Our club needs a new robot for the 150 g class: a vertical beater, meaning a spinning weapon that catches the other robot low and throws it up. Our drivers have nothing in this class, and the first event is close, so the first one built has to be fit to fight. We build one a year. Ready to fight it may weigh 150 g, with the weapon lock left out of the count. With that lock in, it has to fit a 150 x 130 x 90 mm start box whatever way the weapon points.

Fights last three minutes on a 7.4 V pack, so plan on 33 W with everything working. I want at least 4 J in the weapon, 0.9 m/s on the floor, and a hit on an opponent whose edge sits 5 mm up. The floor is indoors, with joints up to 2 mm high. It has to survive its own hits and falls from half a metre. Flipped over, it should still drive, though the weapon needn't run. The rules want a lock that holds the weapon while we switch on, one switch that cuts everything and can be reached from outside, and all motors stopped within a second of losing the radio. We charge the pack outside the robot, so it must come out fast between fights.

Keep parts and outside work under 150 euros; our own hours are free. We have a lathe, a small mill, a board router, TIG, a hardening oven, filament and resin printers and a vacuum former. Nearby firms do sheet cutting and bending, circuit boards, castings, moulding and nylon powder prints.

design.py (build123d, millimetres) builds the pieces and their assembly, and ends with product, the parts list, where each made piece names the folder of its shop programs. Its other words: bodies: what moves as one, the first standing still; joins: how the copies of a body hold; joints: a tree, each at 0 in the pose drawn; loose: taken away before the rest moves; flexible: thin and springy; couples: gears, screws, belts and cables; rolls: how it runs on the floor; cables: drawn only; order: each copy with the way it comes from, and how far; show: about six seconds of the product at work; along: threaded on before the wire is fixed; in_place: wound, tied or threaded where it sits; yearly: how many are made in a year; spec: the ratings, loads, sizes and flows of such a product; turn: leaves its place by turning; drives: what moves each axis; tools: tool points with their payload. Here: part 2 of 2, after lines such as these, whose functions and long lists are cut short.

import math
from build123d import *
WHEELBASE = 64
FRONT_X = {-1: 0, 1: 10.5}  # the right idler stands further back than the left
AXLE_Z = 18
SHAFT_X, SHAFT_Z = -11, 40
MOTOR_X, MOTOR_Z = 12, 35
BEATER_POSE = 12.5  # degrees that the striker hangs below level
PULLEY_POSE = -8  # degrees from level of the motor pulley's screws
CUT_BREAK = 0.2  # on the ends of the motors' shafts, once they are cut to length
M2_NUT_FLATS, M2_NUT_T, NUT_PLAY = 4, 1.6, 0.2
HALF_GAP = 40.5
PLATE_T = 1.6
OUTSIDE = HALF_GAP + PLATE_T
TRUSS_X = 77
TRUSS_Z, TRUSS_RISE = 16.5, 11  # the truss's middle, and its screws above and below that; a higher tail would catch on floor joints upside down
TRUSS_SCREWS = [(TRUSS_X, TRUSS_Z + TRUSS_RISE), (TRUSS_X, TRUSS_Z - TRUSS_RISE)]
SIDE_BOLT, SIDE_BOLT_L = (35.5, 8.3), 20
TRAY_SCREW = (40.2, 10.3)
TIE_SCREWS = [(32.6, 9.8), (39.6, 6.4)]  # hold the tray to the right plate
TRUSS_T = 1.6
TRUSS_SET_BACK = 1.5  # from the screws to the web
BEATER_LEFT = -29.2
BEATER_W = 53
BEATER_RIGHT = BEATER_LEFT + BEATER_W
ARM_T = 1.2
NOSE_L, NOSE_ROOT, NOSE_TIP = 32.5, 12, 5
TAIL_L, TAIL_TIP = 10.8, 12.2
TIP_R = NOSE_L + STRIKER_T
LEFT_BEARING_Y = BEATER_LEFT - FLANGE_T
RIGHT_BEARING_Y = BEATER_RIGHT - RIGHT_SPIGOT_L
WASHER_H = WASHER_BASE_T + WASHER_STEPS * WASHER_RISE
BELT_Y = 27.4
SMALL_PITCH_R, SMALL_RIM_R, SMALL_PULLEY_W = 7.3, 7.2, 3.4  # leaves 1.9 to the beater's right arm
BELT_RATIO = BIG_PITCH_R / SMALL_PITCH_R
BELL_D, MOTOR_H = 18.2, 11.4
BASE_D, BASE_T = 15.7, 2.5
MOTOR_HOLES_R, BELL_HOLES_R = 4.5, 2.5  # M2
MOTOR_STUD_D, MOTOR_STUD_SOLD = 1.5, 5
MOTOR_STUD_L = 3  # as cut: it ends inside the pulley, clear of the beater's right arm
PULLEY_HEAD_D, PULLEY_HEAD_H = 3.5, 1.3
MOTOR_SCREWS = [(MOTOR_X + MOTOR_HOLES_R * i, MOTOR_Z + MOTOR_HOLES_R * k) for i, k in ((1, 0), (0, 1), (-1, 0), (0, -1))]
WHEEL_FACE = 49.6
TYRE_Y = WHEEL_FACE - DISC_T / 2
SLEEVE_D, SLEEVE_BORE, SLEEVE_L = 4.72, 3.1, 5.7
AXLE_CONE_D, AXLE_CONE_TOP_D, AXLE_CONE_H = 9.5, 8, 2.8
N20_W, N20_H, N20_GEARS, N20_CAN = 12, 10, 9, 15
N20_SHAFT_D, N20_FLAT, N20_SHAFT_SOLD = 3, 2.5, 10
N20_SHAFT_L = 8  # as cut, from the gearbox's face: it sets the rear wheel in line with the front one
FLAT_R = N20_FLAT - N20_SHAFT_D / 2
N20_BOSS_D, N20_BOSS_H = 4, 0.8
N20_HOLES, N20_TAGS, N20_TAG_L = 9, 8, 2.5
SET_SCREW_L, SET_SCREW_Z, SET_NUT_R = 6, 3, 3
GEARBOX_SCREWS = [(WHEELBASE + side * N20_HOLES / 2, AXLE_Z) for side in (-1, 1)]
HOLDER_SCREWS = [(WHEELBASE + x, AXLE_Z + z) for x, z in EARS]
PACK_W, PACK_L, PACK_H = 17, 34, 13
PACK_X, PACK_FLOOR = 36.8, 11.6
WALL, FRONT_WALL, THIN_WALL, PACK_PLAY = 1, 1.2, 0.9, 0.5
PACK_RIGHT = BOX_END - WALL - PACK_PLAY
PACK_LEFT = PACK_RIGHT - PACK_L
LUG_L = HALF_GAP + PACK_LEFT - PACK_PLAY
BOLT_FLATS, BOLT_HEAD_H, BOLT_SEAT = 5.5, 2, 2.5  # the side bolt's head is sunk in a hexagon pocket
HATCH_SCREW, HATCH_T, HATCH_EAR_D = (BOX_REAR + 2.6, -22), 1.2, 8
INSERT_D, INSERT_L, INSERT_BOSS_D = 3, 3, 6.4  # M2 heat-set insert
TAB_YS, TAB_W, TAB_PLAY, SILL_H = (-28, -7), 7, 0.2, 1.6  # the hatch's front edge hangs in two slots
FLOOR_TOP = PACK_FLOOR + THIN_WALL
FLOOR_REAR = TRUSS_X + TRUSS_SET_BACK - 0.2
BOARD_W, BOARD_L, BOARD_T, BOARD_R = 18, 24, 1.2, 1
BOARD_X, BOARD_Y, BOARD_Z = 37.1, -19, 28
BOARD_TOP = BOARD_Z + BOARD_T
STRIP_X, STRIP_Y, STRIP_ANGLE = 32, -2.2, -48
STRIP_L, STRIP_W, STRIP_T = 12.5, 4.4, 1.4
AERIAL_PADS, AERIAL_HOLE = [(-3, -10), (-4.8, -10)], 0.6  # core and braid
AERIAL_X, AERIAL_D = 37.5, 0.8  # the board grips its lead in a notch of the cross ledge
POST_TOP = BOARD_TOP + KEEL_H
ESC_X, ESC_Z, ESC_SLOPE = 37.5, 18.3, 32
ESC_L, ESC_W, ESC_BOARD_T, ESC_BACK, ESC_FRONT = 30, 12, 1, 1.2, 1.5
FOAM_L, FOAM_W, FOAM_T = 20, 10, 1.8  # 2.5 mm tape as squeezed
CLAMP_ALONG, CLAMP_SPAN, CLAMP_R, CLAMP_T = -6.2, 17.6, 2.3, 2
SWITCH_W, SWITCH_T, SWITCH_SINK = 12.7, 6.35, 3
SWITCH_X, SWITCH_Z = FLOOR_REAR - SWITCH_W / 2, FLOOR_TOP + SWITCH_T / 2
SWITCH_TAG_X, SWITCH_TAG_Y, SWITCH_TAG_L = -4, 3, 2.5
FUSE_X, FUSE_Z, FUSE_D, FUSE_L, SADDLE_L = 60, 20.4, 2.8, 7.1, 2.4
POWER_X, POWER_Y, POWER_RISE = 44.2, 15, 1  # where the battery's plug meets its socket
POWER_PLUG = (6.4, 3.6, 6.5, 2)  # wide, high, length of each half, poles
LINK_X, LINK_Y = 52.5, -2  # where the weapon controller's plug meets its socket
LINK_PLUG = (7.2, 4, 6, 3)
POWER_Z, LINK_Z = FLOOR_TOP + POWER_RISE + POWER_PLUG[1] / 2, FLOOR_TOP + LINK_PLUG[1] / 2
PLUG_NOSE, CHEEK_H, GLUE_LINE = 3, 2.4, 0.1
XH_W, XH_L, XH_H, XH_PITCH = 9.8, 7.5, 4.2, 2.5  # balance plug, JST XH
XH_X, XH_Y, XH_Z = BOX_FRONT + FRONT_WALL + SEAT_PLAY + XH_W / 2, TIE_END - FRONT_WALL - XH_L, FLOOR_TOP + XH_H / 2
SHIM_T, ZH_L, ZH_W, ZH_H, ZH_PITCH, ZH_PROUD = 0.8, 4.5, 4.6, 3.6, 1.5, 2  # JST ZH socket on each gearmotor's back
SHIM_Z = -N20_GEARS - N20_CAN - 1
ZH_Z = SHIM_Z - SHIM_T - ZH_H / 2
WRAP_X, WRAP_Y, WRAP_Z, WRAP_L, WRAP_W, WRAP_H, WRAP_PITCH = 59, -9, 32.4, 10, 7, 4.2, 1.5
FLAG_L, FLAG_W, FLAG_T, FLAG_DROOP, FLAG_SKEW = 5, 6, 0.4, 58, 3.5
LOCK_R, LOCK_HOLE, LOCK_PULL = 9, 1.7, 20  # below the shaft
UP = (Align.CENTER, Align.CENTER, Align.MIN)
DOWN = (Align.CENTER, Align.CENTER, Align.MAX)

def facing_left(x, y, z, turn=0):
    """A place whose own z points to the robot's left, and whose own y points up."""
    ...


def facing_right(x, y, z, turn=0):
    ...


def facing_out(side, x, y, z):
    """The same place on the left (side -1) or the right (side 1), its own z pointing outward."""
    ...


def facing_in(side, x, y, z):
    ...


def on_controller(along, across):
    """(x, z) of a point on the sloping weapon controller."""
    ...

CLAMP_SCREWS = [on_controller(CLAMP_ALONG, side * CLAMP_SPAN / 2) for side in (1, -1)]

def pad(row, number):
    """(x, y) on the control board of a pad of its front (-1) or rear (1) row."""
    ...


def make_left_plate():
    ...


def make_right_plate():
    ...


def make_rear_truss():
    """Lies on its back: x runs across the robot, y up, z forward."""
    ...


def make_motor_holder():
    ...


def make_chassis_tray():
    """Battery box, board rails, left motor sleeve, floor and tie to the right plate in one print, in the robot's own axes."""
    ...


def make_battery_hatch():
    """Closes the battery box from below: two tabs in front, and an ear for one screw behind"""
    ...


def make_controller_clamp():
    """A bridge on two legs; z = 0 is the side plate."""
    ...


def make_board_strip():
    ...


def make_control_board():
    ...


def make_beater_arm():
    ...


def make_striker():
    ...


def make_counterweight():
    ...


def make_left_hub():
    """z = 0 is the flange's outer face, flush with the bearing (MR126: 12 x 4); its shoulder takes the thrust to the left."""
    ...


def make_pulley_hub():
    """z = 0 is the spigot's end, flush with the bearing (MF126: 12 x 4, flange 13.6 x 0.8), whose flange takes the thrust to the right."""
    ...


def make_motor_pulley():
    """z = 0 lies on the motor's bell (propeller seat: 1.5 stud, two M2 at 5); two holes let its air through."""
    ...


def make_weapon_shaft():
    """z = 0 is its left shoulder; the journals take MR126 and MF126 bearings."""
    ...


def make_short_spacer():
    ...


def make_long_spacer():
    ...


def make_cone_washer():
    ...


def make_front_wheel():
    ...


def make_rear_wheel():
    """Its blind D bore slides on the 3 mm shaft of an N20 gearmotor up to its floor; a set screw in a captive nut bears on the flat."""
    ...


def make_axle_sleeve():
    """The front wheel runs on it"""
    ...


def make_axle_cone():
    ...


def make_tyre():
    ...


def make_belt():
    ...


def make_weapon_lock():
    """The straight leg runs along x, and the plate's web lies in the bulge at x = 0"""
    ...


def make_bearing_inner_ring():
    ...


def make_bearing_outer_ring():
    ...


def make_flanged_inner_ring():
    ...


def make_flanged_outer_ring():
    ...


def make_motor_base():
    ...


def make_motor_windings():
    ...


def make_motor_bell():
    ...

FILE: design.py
def make_gearmotor():
    end = -N20_GEARS - N20_CAN
    with BuildPart() as motor:
        Box(N20_W, N20_H, 1.5, align=DOWN)  # front plate
        with Locations((0, 0, 1 - N20_GEARS)):
            Box(N20_W, N20_H, 1, align=DOWN)
        with Locations(*[(side * (N20_W / 2 - 1.1), side * (1.1 - N20_H / 2), -0.5) for side in (1, -1)]):
            Cylinder(1, N20_GEARS - 1, align=DOWN)  # posts
        with Locations((-1.8, -1.8, 0.8 - N20_GEARS)):
            Cylinder(2.9, 3.2, align=UP)  # middle gear
        Cylinder(N20_BOSS_D / 2, N20_BOSS_H, align=UP)
        Cylinder(N20_SHAFT_D / 2 + 0.03, 4, mode=Mode.SUBTRACT)
        with GridLocations(N20_HOLES, 0, 2, 1):
            Cylinder(0.8, 4, mode=Mode.SUBTRACT)
        with BuildSketch(Plane.XY.offset(-N20_GEARS)):
            Circle(N20_W / 2)
            Rectangle(N20_W + 1, N20_H, mode=Mode.INTERSECT)
        extrude(amount=-N20_CAN)
        with Locations((0, 0, end)):
            Cylinder(2.5, 1, align=DOWN)  # rear bearing
            with GridLocations(N20_TAGS, 0, 2, 1):
                Box(0.4, 1.8, N20_TAG_L, align=DOWN)
    return motor.part


def make_gearmotor_shaft():
    with BuildPart() as shaft:
        with Locations((0, 0, -4.5)):
            Cylinder(N20_SHAFT_D / 2, N20_SHAFT_L + 4.5, align=UP)
        chamfer(shaft.edges().sort_by(Axis.Z)[-1], CUT_BREAK)
        with Locations((0, FLAT_R, N20_BOSS_H + 0.2)):
            Box(N20_SHAFT_D, N20_SHAFT_D, N20_SHAFT_L, align=(Align.CENTER, Align.MIN, Align.MIN), mode=Mode.SUBTRACT)
        with BuildSketch(Plane.XY.offset(-4.5)):
            Circle(3.3)
            with PolarLocations(3.5, 22):
                Rectangle(0.9, 0.5)  # teeth of the last gear
        extrude(amount=2.8)
    return shaft.part


def make_weapon_controller():
    """z = 0 is the top of the chips on its back; the motor's pads lie toward -x."""
    with BuildPart() as controller:
        Box(FOAM_L, FOAM_W, ESC_BACK, align=UP)
        with BuildSketch(Plane.XY.offset(ESC_BACK)):
            RectangleRounded(ESC_L, ESC_W, 0.8)
        extrude(amount=ESC_BOARD_T)
        with Locations((0, 0, ESC_BACK + ESC_BOARD_T)):
            with Locations((CLAMP_ALONG + 1, 0)):
                with GridLocations(4.2, 3.7, 3, 3):
                    Box(3.3, 3.3, ESC_FRONT, align=UP)  # transistors
            with Locations((5.5, 0)):
                Box(5, 5, 1, align=UP)
            with Locations((10, 0)):
                with GridLocations(0, 3, 1, 3):
                    Box(2, 1.2, 1.2, align=UP)  # capacitors
    return controller.part


def make_foam_pad():
    with BuildPart() as foam:
        Box(FOAM_L, FOAM_W, FOAM_T, align=UP)
    return foam.part


def make_battery():
    with BuildPart() as pack:
        Box(PACK_W, PACK_L, PACK_H, align=UP)
        fillet(pack.edges(), 1.2)
    return pack.part


def make_switch_body():
    """About its middle; the contact screw enters from +x, and the tags stand on top."""
    with BuildPart() as switch:
        Box(SWITCH_W, SWITCH_W, SWITCH_T)
        with Locations(*[(SWITCH_TAG_X, side * SWITCH_TAG_Y, SWITCH_T / 2) for side in (-1, 1)]):
            Box(2.4, 0.5, SWITCH_TAG_L, align=UP)
        with Locations(Plane.YZ.offset(SWITCH_W / 2)):
            CounterBoreHole(1.25, 2.35, SWITCH_SINK, 9)
    return switch.part


def make_fuse():
    with BuildPart() as fuse:
        Cylinder(FUSE_D / 2, FUSE_L)
        fillet(fuse.edges().filter_by(GeomType.CIRCLE), 0.5)
    return fuse.part


def plug_half(wide, high, length, poles, nose):
    """Half of a keyed plug, along +z from its mating face; nose > 0 enters the other half, nose < 0 takes it."""
    with BuildPart() as plug:
        Box(wide, high, length, align=UP)
        chamfer(plug.edges().filter_by(Axis.Z), high / 8)
        with Locations((0, 0, length)):
            with GridLocations(wide / poles, 0, poles, 1):
                Box(wide / poles - 0.6, high / 2, 0.6, mode=Mode.SUBTRACT)  # wire entries
        with BuildSketch() as key:
            Rectangle(wide - 1.4, high - 1.2)
            chamfer(key.vertices().group_by(Axis.X)[0], high / 6)
        extrude(amount=-nose, mode=Mode.ADD if nose > 0 else Mode.SUBTRACT)
    return plug.part


def make_battery_plug():
    return plug_half(*POWER_PLUG, PLUG_NOSE)


def make_battery_socket():
    return plug_half(*POWER_PLUG, -PLUG_NOSE)


def make_controller_plug():
    return plug_half(*LINK_PLUG, PLUG_NOSE)


def make_controller_socket():
    return plug_half(*LINK_PLUG, -PLUG_NOSE)


def make_motor_socket():
    """A small board on the gearmotor's tags, in the gearmotor's axes; its socket opens toward +y."""
    with BuildPart() as socket:
        with BuildSketch(Plane.XY.offset(SHIM_Z)):
            Circle(N20_W / 2 - 0.5)
            Rectangle(N20_W, N20_H - 1, mode=Mode.INTERSECT)
            with GridLocations(N20_TAGS, 0, 2, 1):
                Rectangle(0.5, 1.9, mode=Mode.SUBTRACT)
        extrude(amount=-SHIM_T)
        with Locations((0, 0, ZH_Z)):
            Box(ZH_W, ZH_L, ZH_H)
        with Locations((0, ZH_L / 2, ZH_Z)):
            Box(ZH_W - 1, 2 * PLUG_NOSE, ZH_H - 1.5, mode=Mode.SUBTRACT)
    return socket.part


def make_motor_plug():
    with BuildPart() as plug:
        with Locations((0, ZH_L / 2 - PLUG_NOSE, ZH_Z)):
            Box(ZH_W - 1, PLUG_NOSE + ZH_PROUD, ZH_H - 1.5, align=(Align.CENTER, Align.MIN, Align.CENTER))
    return plug.part


def make_tape_wrap():
    """Wound round three leads, which run along z; its loose end hangs down in front."""
    outward = Vector(1, 0, 0).rotate(Axis.Z, 90 + FLAG_DROOP)
    flag = Plane(Vector((WRAP_H - WRAP_W) / 2, 0, WRAP_L / 2) + outward * WRAP_H / 2, x_dir=(0, 0, -1), z_dir=outward)
    with BuildPart() as wrap:
        with BuildSketch():
            SlotOverall(WRAP_W, WRAP_H)
            SlotCenterToCenter(2 * WRAP_PITCH, WRAP_PITCH + 0.1, mode=Mode.SUBTRACT)
        extrude(amount=WRAP_L / 2, both=True)
        with BuildSketch(flag):
            Polygon((0, 0), (-FLAG_SKEW / 2, FLAG_L), (FLAG_W - FLAG_SKEW, FLAG_L), (FLAG_W, 0), align=None)
        extrude(amount=FLAG_T, dir=-outward)
    return wrap.part


def make_balance_plug():
    with BuildPart() as plug:
        Box(XH_W, XH_L, XH_H, align=(Align.CENTER, Align.MIN, Align.CENTER))
        with Locations((0, 1, XH_H / 2)):
            with GridLocations(2 * XH_PITCH, 0, 2, 1):
                Box(0.8, XH_L - 1, 0.7, align=(Align.CENTER, Align.MIN, Align.MIN))  # keys
        with Locations((0, XH_L, 0)):
            with GridLocations(XH_PITCH, 0, 3, 1):
                Box(1, 6, 1, mode=Mode.SUBTRACT)
    return plug.part


def screw(d, length, head_d, head_h, key, lobes=False, crown=0.15):
    """z = 0 is the underside of the head; key is across the flats, or across the six lobes."""
    with BuildPart() as bolt:
        Cylinder(head_d / 2, head_h, align=UP)
        fillet(bolt.edges().sort_by(Axis.Z)[-1], crown)
        Cylinder(d / 2, length, align=DOWN)
        chamfer(bolt.edges().sort_by(Axis.Z)[0], 0.12 * d)
        with BuildSketch(Plane.XY.offset(head_h)):
            if lobes:
                Circle(key / 2)
                with PolarLocations(0.55 * key, 6):
                    Circle(0.19 * key, mode=Mode.SUBTRACT)
            else:
                RegularPolygon(key / 2, 6, major_radius=False)
        extrude(amount=-0.6 * head_h, mode=Mode.SUBTRACT)
    return bolt.part


def make_shaft_screw():
    return screw(3, 8, 5.6, 2.4, 2.8, lobes=True, crown=1.1)


def make_axle_screw():
    return screw(3, 12, 6, 1.3, 2.8, lobes=True, crown=0.3)


def make_side_bolt():
    with BuildPart() as bolt:
        with BuildSketch():
            RegularPolygon(BOLT_FLATS / 2, 6, major_radius=False)
        extrude(amount=BOLT_HEAD_H)
        Cylinder(1.5, SIDE_BOLT_L, align=DOWN)
        chamfer(bolt.edges().sort_by(Axis.Z)[0], 0.36)
    return bolt.part


def make_truss_screw():
    return screw(2, 10, 3.8, 2, 1.5)


def make_motor_screw():
    return make_pulley_screw()


def make_gearbox_screw():
    return screw(1.6, 3, 3.2, 1.3, 1.3, crown=0.6)


def make_short_screw():
    return screw(2, 5, 3.8, 2, 1.5)


def make_holder_screw():
    return screw(2, 6, 3.8, 2, 1.5)


def make_hatch_screw():
    return make_pulley_screw()


def make_hatch_insert():
    with BuildPart() as insert:
        Cylinder(INSERT_D / 2, INSERT_L, align=DOWN)
        Hole(1)
    return insert.part


def make_switch_contact():
    return screw(2.5, 5, 4.5, 2.5, 2)


def make_pulley_screw():
    return screw(2, 4, PULLEY_HEAD_D, PULLEY_HEAD_H, 1.3, crown=0.8)


def make_set_screw():
    """z = 0 is its socket end."""
    with BuildPart() as grub:
        Cylinder(1, SET_SCREW_L, align=DOWN)
        chamfer(grub.edges().sort_by(Axis.Z)[0], 0.24)
        with BuildSketch():
            RegularPolygon(0.45, 6, major_radius=False)
        extrude(amount=-1.5, mode=Mode.SUBTRACT)
    return grub.part


def nut(d, flats, height, collar=0):
    with BuildPart() as hexagon:
        with BuildSketch():
            RegularPolygon(flats / 2, 6, major_radius=False, rotation=30)
        extrude(amount=height)
        if collar:
            Cylinder(flats / 2 - 0.15, collar, align=UP)
            fillet(hexagon.edges().sort_by(Axis.Z)[-1], 0.5)
        Hole(d / 2)
    return hexagon.part


def make_wheel_nut():
    return nut(2, M2_NUT_FLATS, M2_NUT_T)


def make_axle_nut():
    return nut(3, 5.5, 1.5)


def make_side_nut():
    return nut(3, 5.5, 2.4, 4)


SIDES = (-1, 1)

if __name__ == "__main__":
    beater = facing_left(SHAFT_X, 0, SHAFT_Z, BEATER_POSE)  # its own z is -y
    rotor = facing_left(MOTOR_X, HALF_GAP, MOTOR_Z, PULLEY_POSE)
    controller = facing_left(ESC_X, HALF_GAP, ESC_Z, -ESC_SLOPE)
    left_seat = facing_right(SHAFT_X, LEFT_BEARING_Y, SHAFT_Z, BEATER_POSE)
    right_seat = facing_right(SHAFT_X, RIGHT_BEARING_Y, SHAFT_Z, BEATER_POSE)
    rear_hubs = [facing_in(side, WHEELBASE, WHEEL_FACE, AXLE_Z) * Rotation(0, 0, 180) for side in SIDES]
    motor_backs = [facing_left(WHEELBASE, -HALF_GAP, AXLE_Z), facing_right(WHEELBASE, HALF_GAP, AXLE_Z, 180)]  # both sockets open upward
    arm, washer, shaft_screw = make_beater_arm(), make_cone_washer(), make_shaft_screw()
    front_wheel, rear_wheel, tyre = make_front_wheel(), make_rear_wheel(), make_tyre()
    set_screw, wheel_nut = make_set_screw(), make_wheel_nut()
    sleeve, cone, axle_screw, axle_nut = make_axle_sleeve(), make_axle_cone(), make_axle_screw(), make_axle_nut()
    gearmotor, gear_shaft, gearbox_screw = make_gearmotor(), make_gearmotor_shaft(), make_gearbox_screw()
    truss_screw, motor_screw, pulley_screw = make_truss_screw(), make_motor_screw(), make_pulley_screw()
    short_screw, holder_screw, motor_socket, motor_plug = make_short_screw(), make_holder_screw(), make_motor_socket(), make_motor_plug()
    assembly = Compound(children=[
        facing_left(0, -HALF_GAP, 0) * make_left_plate(),  # Left plate-1
        facing_left(0, OUTSIDE, 0) * make_right_plate(),  # Right plate-1
        Plane((TRUSS_X + TRUSS_SET_BACK + TRUSS_T, 0, TRUSS_Z), (0, -1, 0), (-1, 0, 0)).location * make_rear_truss(),  # Rear truss-1
        *[facing_out(side, x, OUTSIDE, z) * truss_screw for side in SIDES for x, z in TRUSS_SCREWS],  # Truss screw
        Location((0, 0, 0)) * make_chassis_tray(),  # Chassis tray-1
        Location((WHEELBASE, HALF_GAP, AXLE_Z)) * make_motor_holder(),  # Motor holder-1
        *[facing_out(side, x, OUTSIDE, z) * holder_screw for side in SIDES for x, z in HOLDER_SCREWS],  # Holder screw
        facing_right(SIDE_BOLT[0], BOLT_SEAT - HALF_GAP, SIDE_BOLT[1]) * make_side_bolt(),  # Side bolt-1
        facing_left(SIDE_BOLT[0], -OUTSIDE, SIDE_BOLT[1], 30) * make_side_nut(),  # Side nut-1
        facing_right(SHAFT_X, -HALF_GAP, SHAFT_Z) * make_weapon_shaft(),  # Weapon shaft-1
        *[facing_out(side, SHAFT_X, OUTSIDE, SHAFT_Z) * washer for side in SIDES],  # Cone washer
        *[facing_out(side, SHAFT_X, OUTSIDE + WASHER_H, SHAFT_Z) * shaft_screw for side in SIDES],  # Shaft screw
        facing_in(-1, SHAFT_X, HALF_GAP, SHAFT_Z) * make_short_spacer(),  # Short spacer-1
        facing_in(1, SHAFT_X, HALF_GAP, SHAFT_Z) * make_long_spacer(),  # Long spacer-1
        left_seat * make_bearing_inner_ring(),  # Bearing inner ring-1
        left_seat * make_bearing_outer_ring(),  # Bearing outer ring-1
        right_seat * make_flanged_inner_ring(),  # Flanged inner ring-1
        right_seat * make_flanged_outer_ring(),  # Flanged outer ring-1
        *[beater * Location((0, 0, -y)) * arm for y in (BEATER_LEFT + ARM_T, BEATER_RIGHT)],  # Beater arm
        beater * Location((-NOSE_L, 0, -BEATER_LEFT - BEATER_W / 2), (90, 0, 180)) * make_striker(),  # Striker-1
        beater * Location((TAIL_L, 0, -BEATER_LEFT - BEATER_W / 2), (90, 0, 0)) * make_counterweight(),  # Counterweight-1
        left_seat * make_left_hub(),  # Left hub-1
        right_seat * make_pulley_hub(),  # Pulley hub-1
        facing_left(0, BELT_Y, 0) * make_belt(),  # Belt-1
        facing_left(MOTOR_X, HALF_GAP, MOTOR_Z) * make_motor_base(),  # Motor base-1
        facing_left(MOTOR_X, HALF_GAP, MOTOR_Z) * make_motor_windings(),  # Motor windings-1
        rotor * make_motor_bell(),  # Motor bell-1
        rotor * Location((0, 0, MOTOR_H)) * make_motor_pulley(),  # Motor pulley-1
        *[rotor * Location((side * BELL_HOLES_R, 0, MOTOR_H + SMALL_PULLEY_W - PULLEY_HEAD_H)) * pulley_screw for side in SIDES],  # Pulley screw
        *[facing_right(x, OUTSIDE, z) * motor_screw for x, z in MOTOR_SCREWS],  # Motor screw
        *[facing_out(side, WHEELBASE, HALF_GAP, AXLE_Z) * gearmotor for side in SIDES],  # Gearmotor
        *[facing_out(side, WHEELBASE, HALF_GAP, AXLE_Z) * gear_shaft for side in SIDES],  # Gearmotor shaft
        *[back * motor_socket for back in motor_backs],  # Motor socket
        *[back * motor_plug for back in motor_backs],  # Motor plug
        *[facing_out(side, x, OUTSIDE, z) * gearbox_screw for side in SIDES for x, z in GEARBOX_SCREWS],  # Gearbox screw
        *[hub * rear_wheel for hub in rear_hubs],  # Rear wheel
        *[hub * facing_right(0, FLAT_R + SET_SCREW_L, SET_SCREW_Z) * set_screw for hub in rear_hubs],  # Set screw
        *[hub * facing_right(0, SET_NUT_R, SET_SCREW_Z) * wheel_nut for hub in rear_hubs],  # Wheel nut
        *[facing_in(side, FRONT_X[side], WHEEL_FACE, AXLE_Z) * front_wheel for side in SIDES],  # Front wheel
        *[facing_out(side, FRONT_X[side], TYRE_Y, AXLE_Z) * tyre for side in SIDES],  # Tyre
        *[facing_out(side, WHEELBASE, TYRE_Y, AXLE_Z) * tyre for side in SIDES],  # Tyre
        *[facing_out(side, FRONT_X[side], OUTSIDE, AXLE_Z) * sleeve for side in SIDES],  # Axle sleeve
        *[facing_out(side, FRONT_X[side], OUTSIDE + SLEEVE_L, AXLE_Z) * axle_screw for side in SIDES],  # Axle screw
        *[facing_in(side, FRONT_X[side], HALF_GAP, AXLE_Z) * cone for side in SIDES],  # Axle cone
        *[facing_in(side, FRONT_X[side], HALF_GAP - AXLE_CONE_H, AXLE_Z) * axle_nut for side in SIDES],  # Axle nut
        controller * make_foam_pad(),  # Foam pad-1
        controller * Location((0, 0, FOAM_T)) * make_weapon_controller(),  # Weapon controller-1
        controller * Location((CLAMP_ALONG, 0, 0)) * make_controller_clamp(),  # Controller clamp-1
        *[facing_right(x, OUTSIDE, z) * holder_screw for x, z in CLAMP_SCREWS + TIE_SCREWS],  # Holder screw
        Location((BOARD_X, BOARD_Y, BOARD_Z)) * make_control_board(),  # Control board-1
        Location((STRIP_X, STRIP_Y, POST_TOP), (0, 0, STRIP_ANGLE)) * make_board_strip(),  # Board strip-1
        Location((STRIP_X, STRIP_Y, POST_TOP + STRIP_T)) * short_screw,  # Short screw-1
        Location((PACK_X, PACK_LEFT + PACK_L / 2, PACK_FLOOR)) * make_battery(),  # Battery-1
        Location((0, 0, PACK_FLOOR - HATCH_T)) * make_battery_hatch(),  # Battery hatch-1
        Location((*HATCH_SCREW, PACK_FLOOR), (180, 0, 0)) * make_hatch_insert(),  # Hatch insert-1
        Location((*HATCH_SCREW, PACK_FLOOR - HATCH_T), (180, 0, 0)) * make_hatch_screw(),  # Hatch screw-1
        facing_left(TRAY_SCREW[0], -OUTSIDE, TRAY_SCREW[1]) * short_screw,  # Short screw-2
        Location((SWITCH_X, 0, SWITCH_Z)) * make_switch_body(),  # Switch body-1
        Location((FLOOR_REAR - SWITCH_SINK, 0, SWITCH_Z), (0, 90, 0)) * make_switch_contact(),  # Switch contact-1
        Location((FUSE_X, SWITCH_TAG_Y, FUSE_Z), (0, 90, 0)) * make_fuse(),  # Fuse-1
        facing_right(POWER_X, POWER_Y, POWER_Z) * make_battery_plug(),  # Battery plug-1
        facing_left(POWER_X, POWER_Y, POWER_Z) * make_battery_socket(),  # Battery socket-1
        facing_right(LINK_X, LINK_Y, LINK_Z) * make_controller_plug(),  # Controller plug-1
        facing_left(LINK_X, LINK_Y, LINK_Z) * make_controller_socket(),  # Controller socket-1
        facing_left(WRAP_X, WRAP_Y, WRAP_Z) * make_tape_wrap(),  # Tape wrap-1
        Location((XH_X, XH_Y, XH_Z)) * make_balance_plug(),  # Balance plug-1
        Plane((SHAFT_X, HALF_GAP + PLATE_T / 2, SHAFT_Z - LOCK_R), (0, -1, 0), (1, 0, 0)).location * make_weapon_lock(),  # Weapon lock-1
    ])

PINK, WHITE = "#e9b9b2 plastic", "#e6e4dc plastic"


def printed(folder, finish=PINK):
    return {"folder": folder, "material": "ABS", "finish": finish}


def male(d, pitch, length):
    return [{"male": True, "d": d, "pitch": pitch, "from": [0, 0, 0], "to": [0, 0, -length]}]


def tapped(d, pitch, places, z0, z1):
    return [{"male": False, "d": d, "pitch": pitch, "from": [x, y, z0], "to": [x, y, z1]} for x, y in places]


def forming_screw(length):
    return {"bought": f"socket-head thread-forming screw for plastics 2 x {length}", "material": "steel", "finish": "zinc steel", "threads": male(2, -0.9, length)}


def lead(d, colour, *points):
    """A wire on the frame through points (x, y, z), each passed the way that its neighbours give; a fourth item is the way out of a terminal, or through the tape."""
    spots = [Vector(*p[:3]) for p in points]
    steps = [(b - a).normalized() for a, b in zip(spots, spots[1:])]
    ways = [(a + b).normalized() for a, b in zip(steps, steps[1:])]
    ways = [steps[0] * 2 * steps[0].dot(ways[0]) - ways[0], *ways, steps[-1] * 2 * steps[-1].dot(ways[-1]) - ways[-1]] if ways else steps * 2
    ways = [Vector(*p[3]) * (-1 if p is points[-1] else 1) if p[3:] else way for p, way in zip(points, ways)]
    return {"d": d, "finish": f"{colour} plastic", "through": [["frame", [round(v, 2) for v in p], [round(v, 3) for v in w]] for p, w in zip(spots, ways)]}


def board_pad(row, number):
    x, y = pad(row, number)
    return BOARD_X + x, BOARD_Y + y, BOARD_TOP


def under_board():
    """The aerial's lead, from its pad to its notch."""
    x, y = AERIAL_PADS[0]
    low = BOARD_Z - AERIAL_D / 2
    return [(BOARD_X + x, BOARD_Y + y, BOARD_Z), (BOARD_X + x, BOARD_Y + y + 4, low - 0.2), (AERIAL_X, BOARD_Y + BOARD_L / 2, low, (0, 1, 0))]


def controller_pad(along, across, y=HALF_GAP - FOAM_T - ESC_BACK - ESC_BOARD_T):
    x, z = on_controller(along, across)
    return x, y, z


def motor_lead(across):
    x, z = on_controller(-23.5, across + 0.6)
    return x, HALF_GAP - BASE_T / 2, z


def motor_pole(side, pole):
    return WHEELBASE + pole * ZH_PITCH / 2, side * (HALF_GAP + ZH_Z), AXLE_Z + ZH_L / 2 + ZH_PROUD, (0, 0, 1)


def switch_tag(side):
    """side 1 comes from the fuse, and -1 is switched."""
    return SWITCH_X + SWITCH_TAG_X, side * SWITCH_TAG_Y, FUSE_Z


def fuse_end(end):
    return FUSE_X + end * FUSE_L / 2, SWITCH_TAG_Y, FUSE_Z, (end, 0, 0)


def pack_end(across, rise):
    return PACK_X + across, PACK_RIGHT, FLOOR_TOP + rise, (0, 1, 0)


def balance_pole(pole):
    return XH_X + pole * XH_PITCH, XH_Y, XH_Z, (0, -1, 0)


def power_pole(end, pole):
    """end 1 is the plug's back and -1 the socket's; pole 1 is plus and -1 minus."""
    wide, _, length, poles = POWER_PLUG
    return POWER_X + pole * wide / poles / 2, POWER_Y + end * length, POWER_Z, (0, end, 0)


def link_pole(end, pole):
    """Likewise for the weapon controller, with its signal on pole 0."""
    wide, _, length, poles = LINK_PLUG
    return LINK_X + pole * wide / poles, LINK_Y + end * length, LINK_Z, (0, end, 0)

def through_wrap(lane):
    return [(WRAP_X + lane * WRAP_PITCH, WRAP_Y + end * WRAP_L / 2, WRAP_Z, (0, -1, 0)) for end in (1, 0, -1)]


def put(copies, way=None, travel=20):
    step = {"put": [copies] if isinstance(copies, str) else copies}
    return {**step, "from": way, "travel": travel} if way else step


def several(name, *numbers):
    return [f"{name}-{n}" for n in numbers]


RED, BLACK, ORANGE, GREEN, YELLOW, GREY = "#c8282c", "#161616", "#d8531e", "#1f6f5c", "#d9b63a", "#7d8288"
FROM_LEFT, FROM_RIGHT, FROM_ABOVE, FROM_BELOW, FROM_REAR, FROM_FRONT = [0, -1, 0], [0, 1, 0], [0, 0, 1], [0, 0, -1], [1, 0, 0], [-1, 0, 0]
AXIS = [0, 1, 0]
BEARING = "ball bearing MR126ZZ, 6 x 12 x 4"
FLANGED_BEARING = "flanged ball bearing MF126ZZ, 6 x 12 x 4"
OUTRUNNER = f"brushless outrunner motor 1404, 2750 KV, 7.4 V 12 A peak, M2 at 9 in the base and at 5 in the bell, shaft 1.5 x {MOTOR_STUD_SOLD}, cut to {MOTOR_STUD_L} before fitting"
GEARMOTOR = f"micro metal gear motor N20 50:1, 6 V, 590 rpm, 1.6 A and 0.084 N m at stall, D shaft 3 x {N20_SHAFT_SOLD}, cut to {N20_SHAFT_L} before fitting"
SWITCH = "screw power switch for combat robots, 12.7 x 12.7 x 6.35, 40 A"
POWER = "BT2.0 battery plug and socket, 2 poles, keyed, 9 A"
LINK = "wire-to-wire plug and socket, 3 poles, keyed, 5 A"
BUTTON_SCREW = {"bought": "button head socket screw M2 x 4", "material": "steel", "finish": "blackened steel", "threads": male(2, 0.4, 4)}
STEEL = {"material": "alloy steel 42CrMo4", "finish": "blackened steel"}
LAMINATE = {"material": "FR4", "finish": "copper"}  # glass-epoxy, clad with copper on both faces
STRIKER_TIP = [SHAFT_X - TIP_R * math.cos(math.radians(BEATER_POSE)), BEATER_LEFT + BEATER_W / 2, SHAFT_Z - TIP_R * math.sin(math.radians(BEATER_POSE))]

product = {
    "name": "150 g combat robot with an asymmetric vertical beater",
    "yearly": 1,
    "pieces": {
        "Left plate": {"folder": "left_plate", **LAMINATE},
        "Right plate": {"folder": "right_plate", **LAMINATE},
        "Rear truss": printed("rear_truss"),
        "Chassis tray": printed("chassis_tray"),
        "Motor holder": printed("motor_holder"),
        "Battery hatch": printed("battery_hatch"),
        "Controller clamp": printed("controller_clamp"),
        "Board strip": printed("board_strip", WHITE),
        "Control board": {"folder": "control_board", "material": "FR4", "finish": "black plastic"},
        "Beater arm": {"folder": "beater_arm", **STEEL},
        "Striker": {"folder": "striker", **STEEL},
        "Counterweight": {"folder": "counterweight", **STEEL},
        "Left hub": printed("left_hub"),
        "Pulley hub": printed("pulley_hub"),
        "Motor pulley": printed("motor_pulley"),
        "Weapon shaft": {"folder": "weapon_shaft", "material": "aluminium 7075-T6", "finish": "aluminium"},
        "Short spacer": printed("short_spacer"),
        "Long spacer": printed("long_spacer"),
        "Cone washer": printed("cone_washer"),
        "Front wheel": printed("front_wheel", WHITE),
        "Rear wheel": printed("rear_wheel", WHITE),
        "Axle sleeve": {"folder": "axle_sleeve", "material": "aluminium 7075-T6", "finish": "aluminium"},
        "Axle cone": printed("axle_cone"),
        "Tyre": {"bought": "O-ring 30 x 2, NBR 70, stretched on its rim", "material": "rubber NBR", "finish": "black rubber", "grams": 0.4},
        "Belt": {"bought": "round belt, O-ring 31 x 2, NBR 80, stretched 10 %", "material": "rubber NBR", "finish": "black rubber", "grams": 0.4},  # stretched, its cord is 1.9
        "Bearing inner ring": {"bought": BEARING, "material": "steel", "finish": "steel", "grams": 0.5},
        "Bearing outer ring": {"bought": BEARING, "material": "steel", "finish": "steel", "grams": 1.2},
        "Flanged inner ring": {"bought": FLANGED_BEARING, "material": "steel", "finish": "steel", "grams": 0.5},
        "Flanged outer ring": {"bought": FLANGED_BEARING, "material": "steel", "finish": "steel", "grams": 1.4},
        "Motor base": {"bought": OUTRUNNER, "material": "aluminium 7075", "finish": "aluminium", "grams": 1.3,
                       "threads": tapped(2, 0.4, [(x - MOTOR_X, z - MOTOR_Z) for x, z in MOTOR_SCREWS], 0, BASE_T)},
        "Motor windings": {"bought": OUTRUNNER, "material": "copper on silicon steel", "finish": "copper", "grams": 4.0},
        "Motor bell": {"bought": OUTRUNNER, "material": "aluminium and steel", "finish": "aluminium", "grams": 4.2,
                       "threads": tapped(2, 0.4, [(side * BELL_HOLES_R, 0) for side in SIDES], MOTOR_H, MOTOR_H - 2.5)},
        "Gearmotor": {"bought": GEARMOTOR, "material": "steel", "finish": "zinc steel", "grams": 8.2,
                      "threads": tapped(1.6, 0.35, [(side * N20_HOLES / 2, 0) for side in SIDES], 0, -1.5)},
        "Gearmotor shaft": {"bought": GEARMOTOR, "material": "steel", "finish": "steel", "grams": 1.3},
        "Motor socket": {"bought": "solder-on back board for N20 motors, with JST ZH socket, 2 poles, keyed, 1 A", "material": "FR4", "finish": "black plastic", "grams": 0.2},
        "Motor plug": {"bought": "plug JST ZH, 2 poles, keyed, 1 A", "material": "PA6", "finish": "black plastic", "grams": 0.05},
        "Weapon controller": {"bought": "brushless speed controller 7.4 V 20 A, sensorless, with current shunt and motor current limit, set to 4 A and to brake on loss of signal",
                              "material": "FR4", "finish": "#2c1c3a plastic", "grams": 3.5},
        "Foam pad": {"bought": "double-sided foam tape 20 x 10 x 2.5", "material": "foam", "finish": "black rubber", "grams": 0.05},
        "Battery": {"bought": "lithium polymer battery 2S 7.4 V 240 mAh 45C, 34 x 17 x 13, leads 45 and 25 long", "material": "lithium polymer in foil", "finish": "#b4b4b6 plastic", "grams": 13},
        "Switch body": {"bought": SWITCH, "material": "PA6", "finish": "black plastic", "grams": 1.8,
                        "threads": [{"male": False, "d": 2.5, "pitch": 0.45, "from": [SWITCH_W / 2 - SWITCH_SINK, 0, 0], "to": [SWITCH_W / 2 - 9, 0, 0]}]},
        "Switch contact": {"bought": SWITCH, "material": "copper", "finish": "copper", "grams": 0.35, "threads": male(2.5, 0.45, 5)},
        "Fuse": {"bought": "axial fuse 8 A 32 V, 2.8 x 7.1, soldered into the lead and sleeved", "material": "ceramic", "finish": "black plastic", "grams": 0.25},
        "Battery plug": {"bought": POWER, "material": "PA6", "finish": "#d4d4d2 plastic", "grams": 0.35},
        "Battery socket": {"bought": POWER, "material": "PA6", "finish": "#d4d4d2 plastic", "grams": 0.3},
        "Controller plug": {"bought": LINK, "material": "PA6", "finish": "black plastic", "grams": 0.25},
        "Controller socket": {"bought": LINK, "material": "PA6", "finish": "black plastic", "grams": 0.25},
        "Tape wrap": {"bought": "masking tape 10 wide, wound as a tag round the leads", "material": "paper", "finish": "#dcdacb plastic", "grams": 0.1},
        "Balance plug": {"bought": "balance plug JST XH, 3 poles", "material": "PA6", "finish": "#dcdacb plastic", "grams": 0.25},
        "Weapon lock": {"bought": "R-clip 1.6 x 32, for shafts of 5 to 6", "material": "spring steel", "finish": "zinc steel", "flexible": True},
        "Shaft screw": {"bought": "hexalobular pan head screw M3 x 8, ISO 14583", "material": "steel", "finish": "zinc steel", "threads": male(3, 0.5, 8)},
        "Axle screw": {"bought": "hexalobular thin head screw M3 x 12", "material": "steel", "finish": "zinc steel", "threads": male(3, 0.5, 12)},
        "Axle nut": {"bought": "ISO4035 M3"},
        "Side bolt": {"bought": "ISO4017 M3x20", "finish": "stainless steel"},
        "Side nut": {"bought": "ISO10511 M3"},
        "Truss screw": forming_screw(10),
        "Motor screw": BUTTON_SCREW,
        "Pulley screw": BUTTON_SCREW,
        "Set screw": {"bought": "ISO4026 M2x6"},
        "Wheel nut": {"bought": "ISO4032 M2"},
        "Gearbox screw": {"bought": "button head socket screw M1.6 x 3", "material": "steel", "finish": "stainless steel", "threads": male(1.6, 0.35, 3)},
        "Short screw": forming_screw(5),
        "Holder screw": forming_screw(6),
        "Hatch screw": BUTTON_SCREW,
        "Hatch insert": {"bought": "INSERT M2x3"},
    },
    "bodies": {
        "frame": ["Left plate-1", "Right plate-1"],
        "beater": ["Beater arm-1", "Beater arm-2", "Striker-1", "Counterweight-1", "Left hub-1", "Pulley hub-1", "Bearing outer ring-1", "Flanged outer ring-1"],
        "weapon rotor": ["Motor bell-1", "Motor pulley-1", "Pulley screw-1", "Pulley screw-2"],
        "left front wheel": ["Front wheel-1", "Tyre-1"],
        "right front wheel": ["Front wheel-2", "Tyre-2"],
        "left rear wheel": ["Rear wheel-1", "Tyre-3", "Set screw-1", "Wheel nut-1", "Gearmotor shaft-1"],
        "right rear wheel": ["Rear wheel-2", "Tyre-4", "Set screw-2", "Wheel nut-2", "Gearmotor shaft-2"],
        "weapon lock": ["Weapon lock-1"],
    },
    # Every screw in a metal thread is locked with a compound that is safe on ABS; that is not listed as a join
    "joins": [
        *[[arm, bar, "weld"] for arm in several("Beater arm", 1, 2) for bar in ("Striker-1", "Counterweight-1")],  # TIG, on a mandrel through both rings, which is also used to straighten the frame after tempering
        ["Left hub-1", "Beater arm-1", "glue"], ["Pulley hub-1", "Beater arm-2", "glue"],  # epoxy fills the gap; the lugs carry the torque, the flanges the thrust
        ["Bearing outer ring-1", "Left hub-1", "press"], ["Flanged outer ring-1", "Pulley hub-1", "press"],  # shoulder and flange locate them
        ["Foam pad-1", "Right plate-1", "glue"], ["Weapon controller-1", "Foam pad-1", "glue"],
        ["Hatch insert-1", "Chassis tray-1", "press"],  # set in with heat
        *[[part, "Chassis tray-1", "glue"] for part in ("Battery socket-1", "Controller socket-1", "Fuse-1")],  # epoxy under the sockets, silicone under the fuse
        *[[f"Motor socket-{n}", f"Gearmotor-{n}", "solder"] for n in (1, 2)],
    ],
    "joints": [
        {"name": "beater", "type": "hinge", "on": "frame", "moves": "beater", "at": [SHAFT_X, 0, SHAFT_Z], "axis": AXIS},
        {"name": "weapon rotor", "type": "hinge", "on": "frame", "moves": "weapon rotor", "at": [MOTOR_X, HALF_GAP - MOTOR_H / 2, MOTOR_Z], "axis": AXIS},
        *[{"name": f"{hand} {end} wheel", "type": "hinge", "on": "frame", "moves": f"{hand} {end} wheel", "at": [x, side * TYRE_Y, AXLE_Z], "axis": AXIS}
          for hand, side in (("left", -1), ("right", 1)) for end, x in (("front", FRONT_X[side]), ("rear", WHEELBASE))],
        # The lock is in while the robot is carried and switched on, and is pulled out last; it stays outside the arena.
        {"name": "weapon lock", "type": "slide", "on": "frame", "moves": "weapon lock", "at": [SHAFT_X, HALF_GAP, SHAFT_Z - LOCK_R], "axis": AXIS, "range": [0, LOCK_PULL], "loose": True},
    ],
    "couples": [{"follows": "weapon rotor", "drive": "beater", "between": ["Motor pulley-1", "Pulley hub-1"], "belt": "Belt-1"}],
    "drives": [
        # 2750 rpm/V at 7.4 V through the belt; 0.0035 N m an ampere, 3.5 A steady and 4 A at the controller's limit, which holds after a hit as well.
        # The air takes 0.013 N m at full speed; the belt slips at 0.054 standing and 0.037 running. The tail would lift at 0.03.
        {"joint": "beater", "by": ["Motor windings-1", "Motor bell-1"], "rated": 0.02, "peak": 0.025, "speed": round(2750 * 7.4 / BELT_RATIO * 6, -3)},
        # The bridges pulse the pack down to the gearmotors' 6 V and chop at 1 A, which gives the peak; the tyres slip at about 0.005 N m.
        {"joint": "left rear wheel", "by": ["Gearmotor-1", "Gearmotor shaft-1"], "rated": 0.02, "peak": 0.05, "speed": 590 * 6},
        {"joint": "right rear wheel", "by": ["Gearmotor-2", "Gearmotor shaft-2"], "rated": 0.02, "peak": 0.05, "speed": 590 * 6},
    ],
    "tools": [{"on": "Striker-1", "at": STRIKER_TIP, "payload_kg": 0}],  # it strikes with about 7 J and carries nothing
    "rolls": {"along": [-1, 0, 0], "wheels": [["left front wheel", "Tyre-1"], ["right front wheel", "Tyre-2"], ["left rear wheel", "Tyre-3"], ["right rear wheel", "Tyre-4"]]},
    # Rails: 7.4 V from the 2S pack (10.8 A), through its plug (9 A), the 8 A fuse and the screw switch, which is the stop and cuts all drives
    #   (2 mm key, from behind through the truss); 6.2 A with all motors at their limits. 3.3 V (0.5 A) from the control board's step-down converter, for its radio and power light.
    # Weapon motor (4 A): weapon controller (20 A), three phase leads; its power comes by thin-wall 22 AWG red and black and its signal by the orange lead, all through the 5 A plug.
    # Drive motors (1 A each at the bridges' limit): the control board's DRV8411, left by green and yellow, right by the black pair, each ending in a plug on its motor.
    # Control board (2.2 A with both motors stalled): red and black likewise. Its aerial is a grey coaxial lead whose free end, a quarter wave long, has no braid. There are no encoders, and no brakes but the weapon controller's.
    # The pack has no protection board: it is charged outside by its balance plug, and the board measures it so that its firmware can stop all motors at 6.6 V.
    # Board, switch, fuse and sockets are wired on the tray beforehand; leads are tacked with silicone where they leave a board, and the tacks are not drawn
    "cables": [
        # pack to its plug and to its balance plug
        lead(1.4, RED, pack_end(-3.6, 5), (32.9, 10.9, 18.8), (32.7, 22.8, 20.3), (40.2, 28.5, 18), power_pole(1, 1)),
        lead(1.4, BLACK, pack_end(-2, 5), (33.8, 10.4, 21.6), (36.1, 24.5, 25.8), (40.4, 27.7, 19.7), power_pole(1, -1)),
        *[lead(0.9, colour, pack_end(2 * n, 1.5), balance_pole(n)) for n, colour in ((-1, BLACK), (0, YELLOW), (1, RED))],
        # socket, fuse, switch, and on to the weapon controller's socket
        lead(1.4, RED, power_pole(-1, 1), (47, 4.6, 16.4), (51.4, 2.6, 19.4), fuse_end(-1)),
        lead(1.4, RED, fuse_end(1), switch_tag(1)),
        lead(1.4, RED, switch_tag(-1), (61.8, -4.6, 25.9), (57.6, -12.5, 24.8), (55.5, -13.6, 18.1), link_pole(-1, 1)),
        lead(1.4, BLACK, power_pole(-1, -1), (43.8, 4.8, 15.7), (46.5, 1.9, 17.9), (50, -2.6, 25.4), (50.7, -11.2, 26.5), (50.4, -14.2, 19.2), link_pole(-1, -1)),
        # to the control board, and its signal to the weapon controller's socket
        lead(1.4, RED, switch_tag(-1), (68, 0.2, 25.1), (64, 2.4, 28.8), (60.5, 0.7, 31.3), *through_wrap(0), (59.3, -19.5, 30.8), (57.6, -24.2, 28.7),
             (53.4, -26.8, 28.5), (46.7, -27, 31), (37.7, -28.3, 33), (32.4, -27.7, 32.2), board_pad(-1, 8)),
        lead(1.4, BLACK, power_pole(-1, -1), (43.5, 3.6, 17.5), (47.6, 2.3, 22.5), (53.3, 3.6, 27.5), (56.5, 1.2, 31.1), *through_wrap(-1), (55.7, -18.1, 32.8),
             (48.8, -20.8, 34.9), (40.9, -23.1, 36.1), (34.5, -24.4, 34.2), board_pad(-1, 7)),
        lead(1.2, ORANGE, link_pole(-1, 0), (52.9, -13.3, 18.5), (54.6, -11, 24.7), (59.9, 2.9, 22.5), (62.4, 5.2, 26.6), (62.6, 2.7, 31.2), *through_wrap(1),
             (62.6, -20, 32.1), (64, -25.6, 30.5), (61.2, -29.1, 28.1), (56.2, -30.3, 28), (50.5, -29.7, 29.9), (47.6, -28.5, 30), board_pad(1, 8)),
        # weapon controller to its plug, and to its motor
        lead(1.4, BLACK, link_pole(1, -1), (49.6, 20, 14.4), (47.9, 30.8, 12.2), controller_pad(13.5, -3.8)),
        lead(1.2, ORANGE, link_pole(1, 0), (51.3, 20, 13.9), (49.7, 29, 13.1), controller_pad(13.5, 0)),
        lead(1.4, RED, link_pole(1, 1), (53.1, 20, 14.3), (51.6, 29, 14.8), controller_pad(13.5, 3.8)),
        *[lead(1, colour, motor_lead(n * 1.2), controller_pad(-ESC_L / 2, n * 3.5, HALF_GAP - FOAM_T - ESC_BACK)) for n, colour in ((-1, BLACK), (0, YELLOW), (1, RED))],
        # control board to the drive motors, and its aerial
        lead(1.1, GREEN, board_pad(-1, 3), (32.2, -16.1, 32.3), (38.5, -20.8, 33.2), (48, -25.4, 32.7), (56.7, -29.8, 31.6), (64, -31.4, 30.4), (71.3, -28.3, 28.1),
             (73.5, -21, 26.5), (67.2, -14.3, 27.8), motor_pole(-1, -1)),
        lead(1.1, YELLOW, board_pad(-1, 4), (31.9, -18.1, 31.9), (37.9, -22.2, 32.7), (47.6, -26.6, 32.1), (56.4, -31, 31), (64.3, -32.5, 29.6), (74.2, -28, 25.8),
             (76.3, -20, 24.4), (68.8, -13.8, 27.6), motor_pole(-1, 1)),
        lead(1.1, BLACK, board_pad(1, 1), (49, -9.2, 29.7), (55.1, -6.9, 27.4), (57.8, -1.2, 26.7), (59.4, 6.1, 28.4), motor_pole(1, -1)),
        lead(1.1, BLACK, board_pad(1, 2), (48.6, -11.5, 29.7), (55.8, -9, 27), (59, -1.6, 26.3), (60.6, 5.9, 28.4), motor_pole(1, 1)),
        lead(AERIAL_D, GREY, *under_board(), (39.4, -0.9, 29), (46, 4, 30.4), (56.5, 12.2, 27.8)),
    ],
    "order": [
        {"group": "left bearing", "steps": [put("Left hub-1"), put(["Bearing inner ring-1", "Bearing outer ring-1"], FROM_LEFT)]},
        {"group": "right bearing", "steps": [put("Pulley hub-1"), put(["Flanged inner ring-1", "Flanged outer ring-1"], FROM_RIGHT)]},
        # Once the hubs are glued, the beater is balanced on its own bearings to 0.3 g mm, by grinding the back of the heavier bar. The belt then hangs slack on its pulley.
        {"group": "beater", "steps": [
            put("Counterweight-1"), put(several("Beater arm", 1, 2), FROM_FRONT, 30), put("Striker-1", FROM_FRONT),
            put("@left bearing", FROM_LEFT), put("@right bearing", FROM_RIGHT), put("Belt-1", FROM_RIGHT)]},
        # All three motors first have their shafts cut to length, within 0.2, and the cut edge broken: by cut-off wheel, gripped by the waste end, with the motor bagged against the grit.
        *[{"group": f"gearmotor {n}", "steps": [put([f"Gearmotor-{n}", f"Gearmotor shaft-{n}"]), put(f"Motor socket-{n}", inside, 8)]} for n, inside in ((1, FROM_RIGHT), (2, FROM_LEFT))],
        {"group": "tray", "steps": [
            put("Chassis tray-1"), put("Hatch insert-1", FROM_BELOW), put(["Switch body-1", "Switch contact-1"], FROM_REAR), put("Fuse-1", FROM_ABOVE),
            put("Battery socket-1", FROM_ABOVE), put("Controller socket-1", FROM_ABOVE),
            {"put": ["Control board-1"], "turn": {"at": [BOARD_X, BOARD_Y - BOARD_L / 2, BOARD_Z], "axis": [1, 0, 0], "angle": 7}, "path": [[0, 2, 0.25], [0, 0, 15]]},
            put("Board strip-1", FROM_ABOVE), put("Short screw-1", FROM_ABOVE), {"put": ["Tape wrap-1"], "in_place": "wound"},
            {"put": ["Side bolt-1"], "path": [[0, SIDE_BOLT_L + LUG_L, 0], [0, 0, -20]]}]},
        {"group": "left side", "steps": [
            put("Left plate-1"), put("@gearmotor 1", FROM_RIGHT), put(several("Gearbox screw", 1, 2), FROM_LEFT),
            put("@tray", FROM_RIGHT, 35), put(several("Holder screw", 1, 2), FROM_LEFT), put("Side nut-1", FROM_LEFT), put("Short screw-2", FROM_LEFT)]},
        *[{"group": f"front wheel {n}", "steps": [put(f"Front wheel-{n}"), put(f"Tyre-{n}", out, 10)]} for n, out in ((1, FROM_LEFT), (2, FROM_RIGHT))],
        *[{"group": f"rear wheel {n}", "steps": [put(f"Rear wheel-{n}"), put(f"Wheel nut-{n}", inside, 8)]} for n, inside in ((1, FROM_RIGHT), (2, FROM_LEFT))],
        put("Right plate-1"), put(["Motor base-1", "Motor windings-1", "Motor bell-1"], FROM_LEFT), put(several("Motor screw", 1, 2, 3, 4), FROM_RIGHT),
        put("Foam pad-1", FROM_LEFT), put("Weapon controller-1", FROM_LEFT), put("Controller clamp-1", FROM_LEFT), put(several("Holder screw", 5, 6), FROM_RIGHT),
        put("@gearmotor 2", FROM_LEFT, 30), put(several("Gearbox screw", 3, 4), FROM_RIGHT),
        put("Motor holder-1", FROM_LEFT, 35), put(several("Holder screw", 3, 4), FROM_RIGHT),
        put("Weapon shaft-1", FROM_LEFT), put("Cone washer-2", FROM_RIGHT), put("Shaft screw-2", FROM_RIGHT),
        put("Long spacer-1", FROM_LEFT, 90), put("@beater", FROM_LEFT, 80),
        # With the left side still open, the motor's pulley is hooked into the belt, drawn back, and set on the motor's stud.
        put("Motor pulley-1", FROM_LEFT), put(several("Pulley screw", 1, 2), FROM_LEFT), put("Short spacer-1", FROM_LEFT),
        put("@left side", FROM_LEFT, 90), put("Cone washer-1", FROM_LEFT), put("Shaft screw-1", FROM_LEFT), put(several("Holder screw", 7, 8), FROM_RIGHT),
        put(several("Motor plug", 1, 2), FROM_ABOVE, 6), {"put": ["Controller plug-1"], "path": [[0, 16, 0], [0, 0, 25]]},
        put("Rear truss-1", FROM_REAR), put(several("Truss screw", 1, 2), FROM_LEFT), put(several("Truss screw", 3, 4), FROM_RIGHT),
        *[step for n, out, inside, flat in ((1, FROM_LEFT, FROM_RIGHT, FROM_ABOVE), (2, FROM_RIGHT, FROM_LEFT, FROM_BELOW)) for step in (
            put(f"Axle sleeve-{n}", out), put(f"@front wheel {n}", out), put(f"Axle screw-{n}", out),
            put(f"Axle cone-{n}", inside, 10), put(f"Axle nut-{n}", inside, 10),
            put(f"@rear wheel {n}", out), put(f"Set screw-{n}", flat), put(f"Tyre-{n + 2}", out, 10))],
        # The pack's two plugs go ahead of it through the window in the box's end, and are then reached from above.
        put("Battery-1", FROM_BELOW, 30), {"put": ["Battery hatch-1"], "path": [[FRONT_WALL + TAB_PLAY, 0, 0], [0, 0, -20]]}, put("Hatch screw-1", FROM_BELOW),
        {"put": ["Balance plug-1"], "path": [[0, -XH_L, 0], [1.5, 0, 0], [0, 0, 25]]}, {"put": ["Battery plug-1"], "path": [[0, PLUG_NOSE + 1, 0], [0, 0, 25]]},
        put("Weapon lock-1", FROM_RIGHT, LOCK_PULL),
    ],
    "show": [
        {"move": {"weapon lock": LOCK_PULL}, "seconds": 0.5},
        {"move": {"beater": 360}, "seconds": 1.5},
        {"move": {"beater": 1440, "roll": 120}, "seconds": 2, "steady": True},
        {"move": {"beater": 2520, "roll": -20}, "seconds": 1.5, "steady": True},
        {"move": {"beater": 2880, "roll": 0}, "seconds": 1},
    ],
    "spec": {
        "grams": 150,  # the class limit, an estimate; it includes leads, cladding, welds and glue, but not the weapon lock
        "size": [129, 117, 55],
        "volts": 7.4, "watts": 33, "run_hours": 0.05,  # a three-minute fight, with all three motors at their rated torque
    },
}
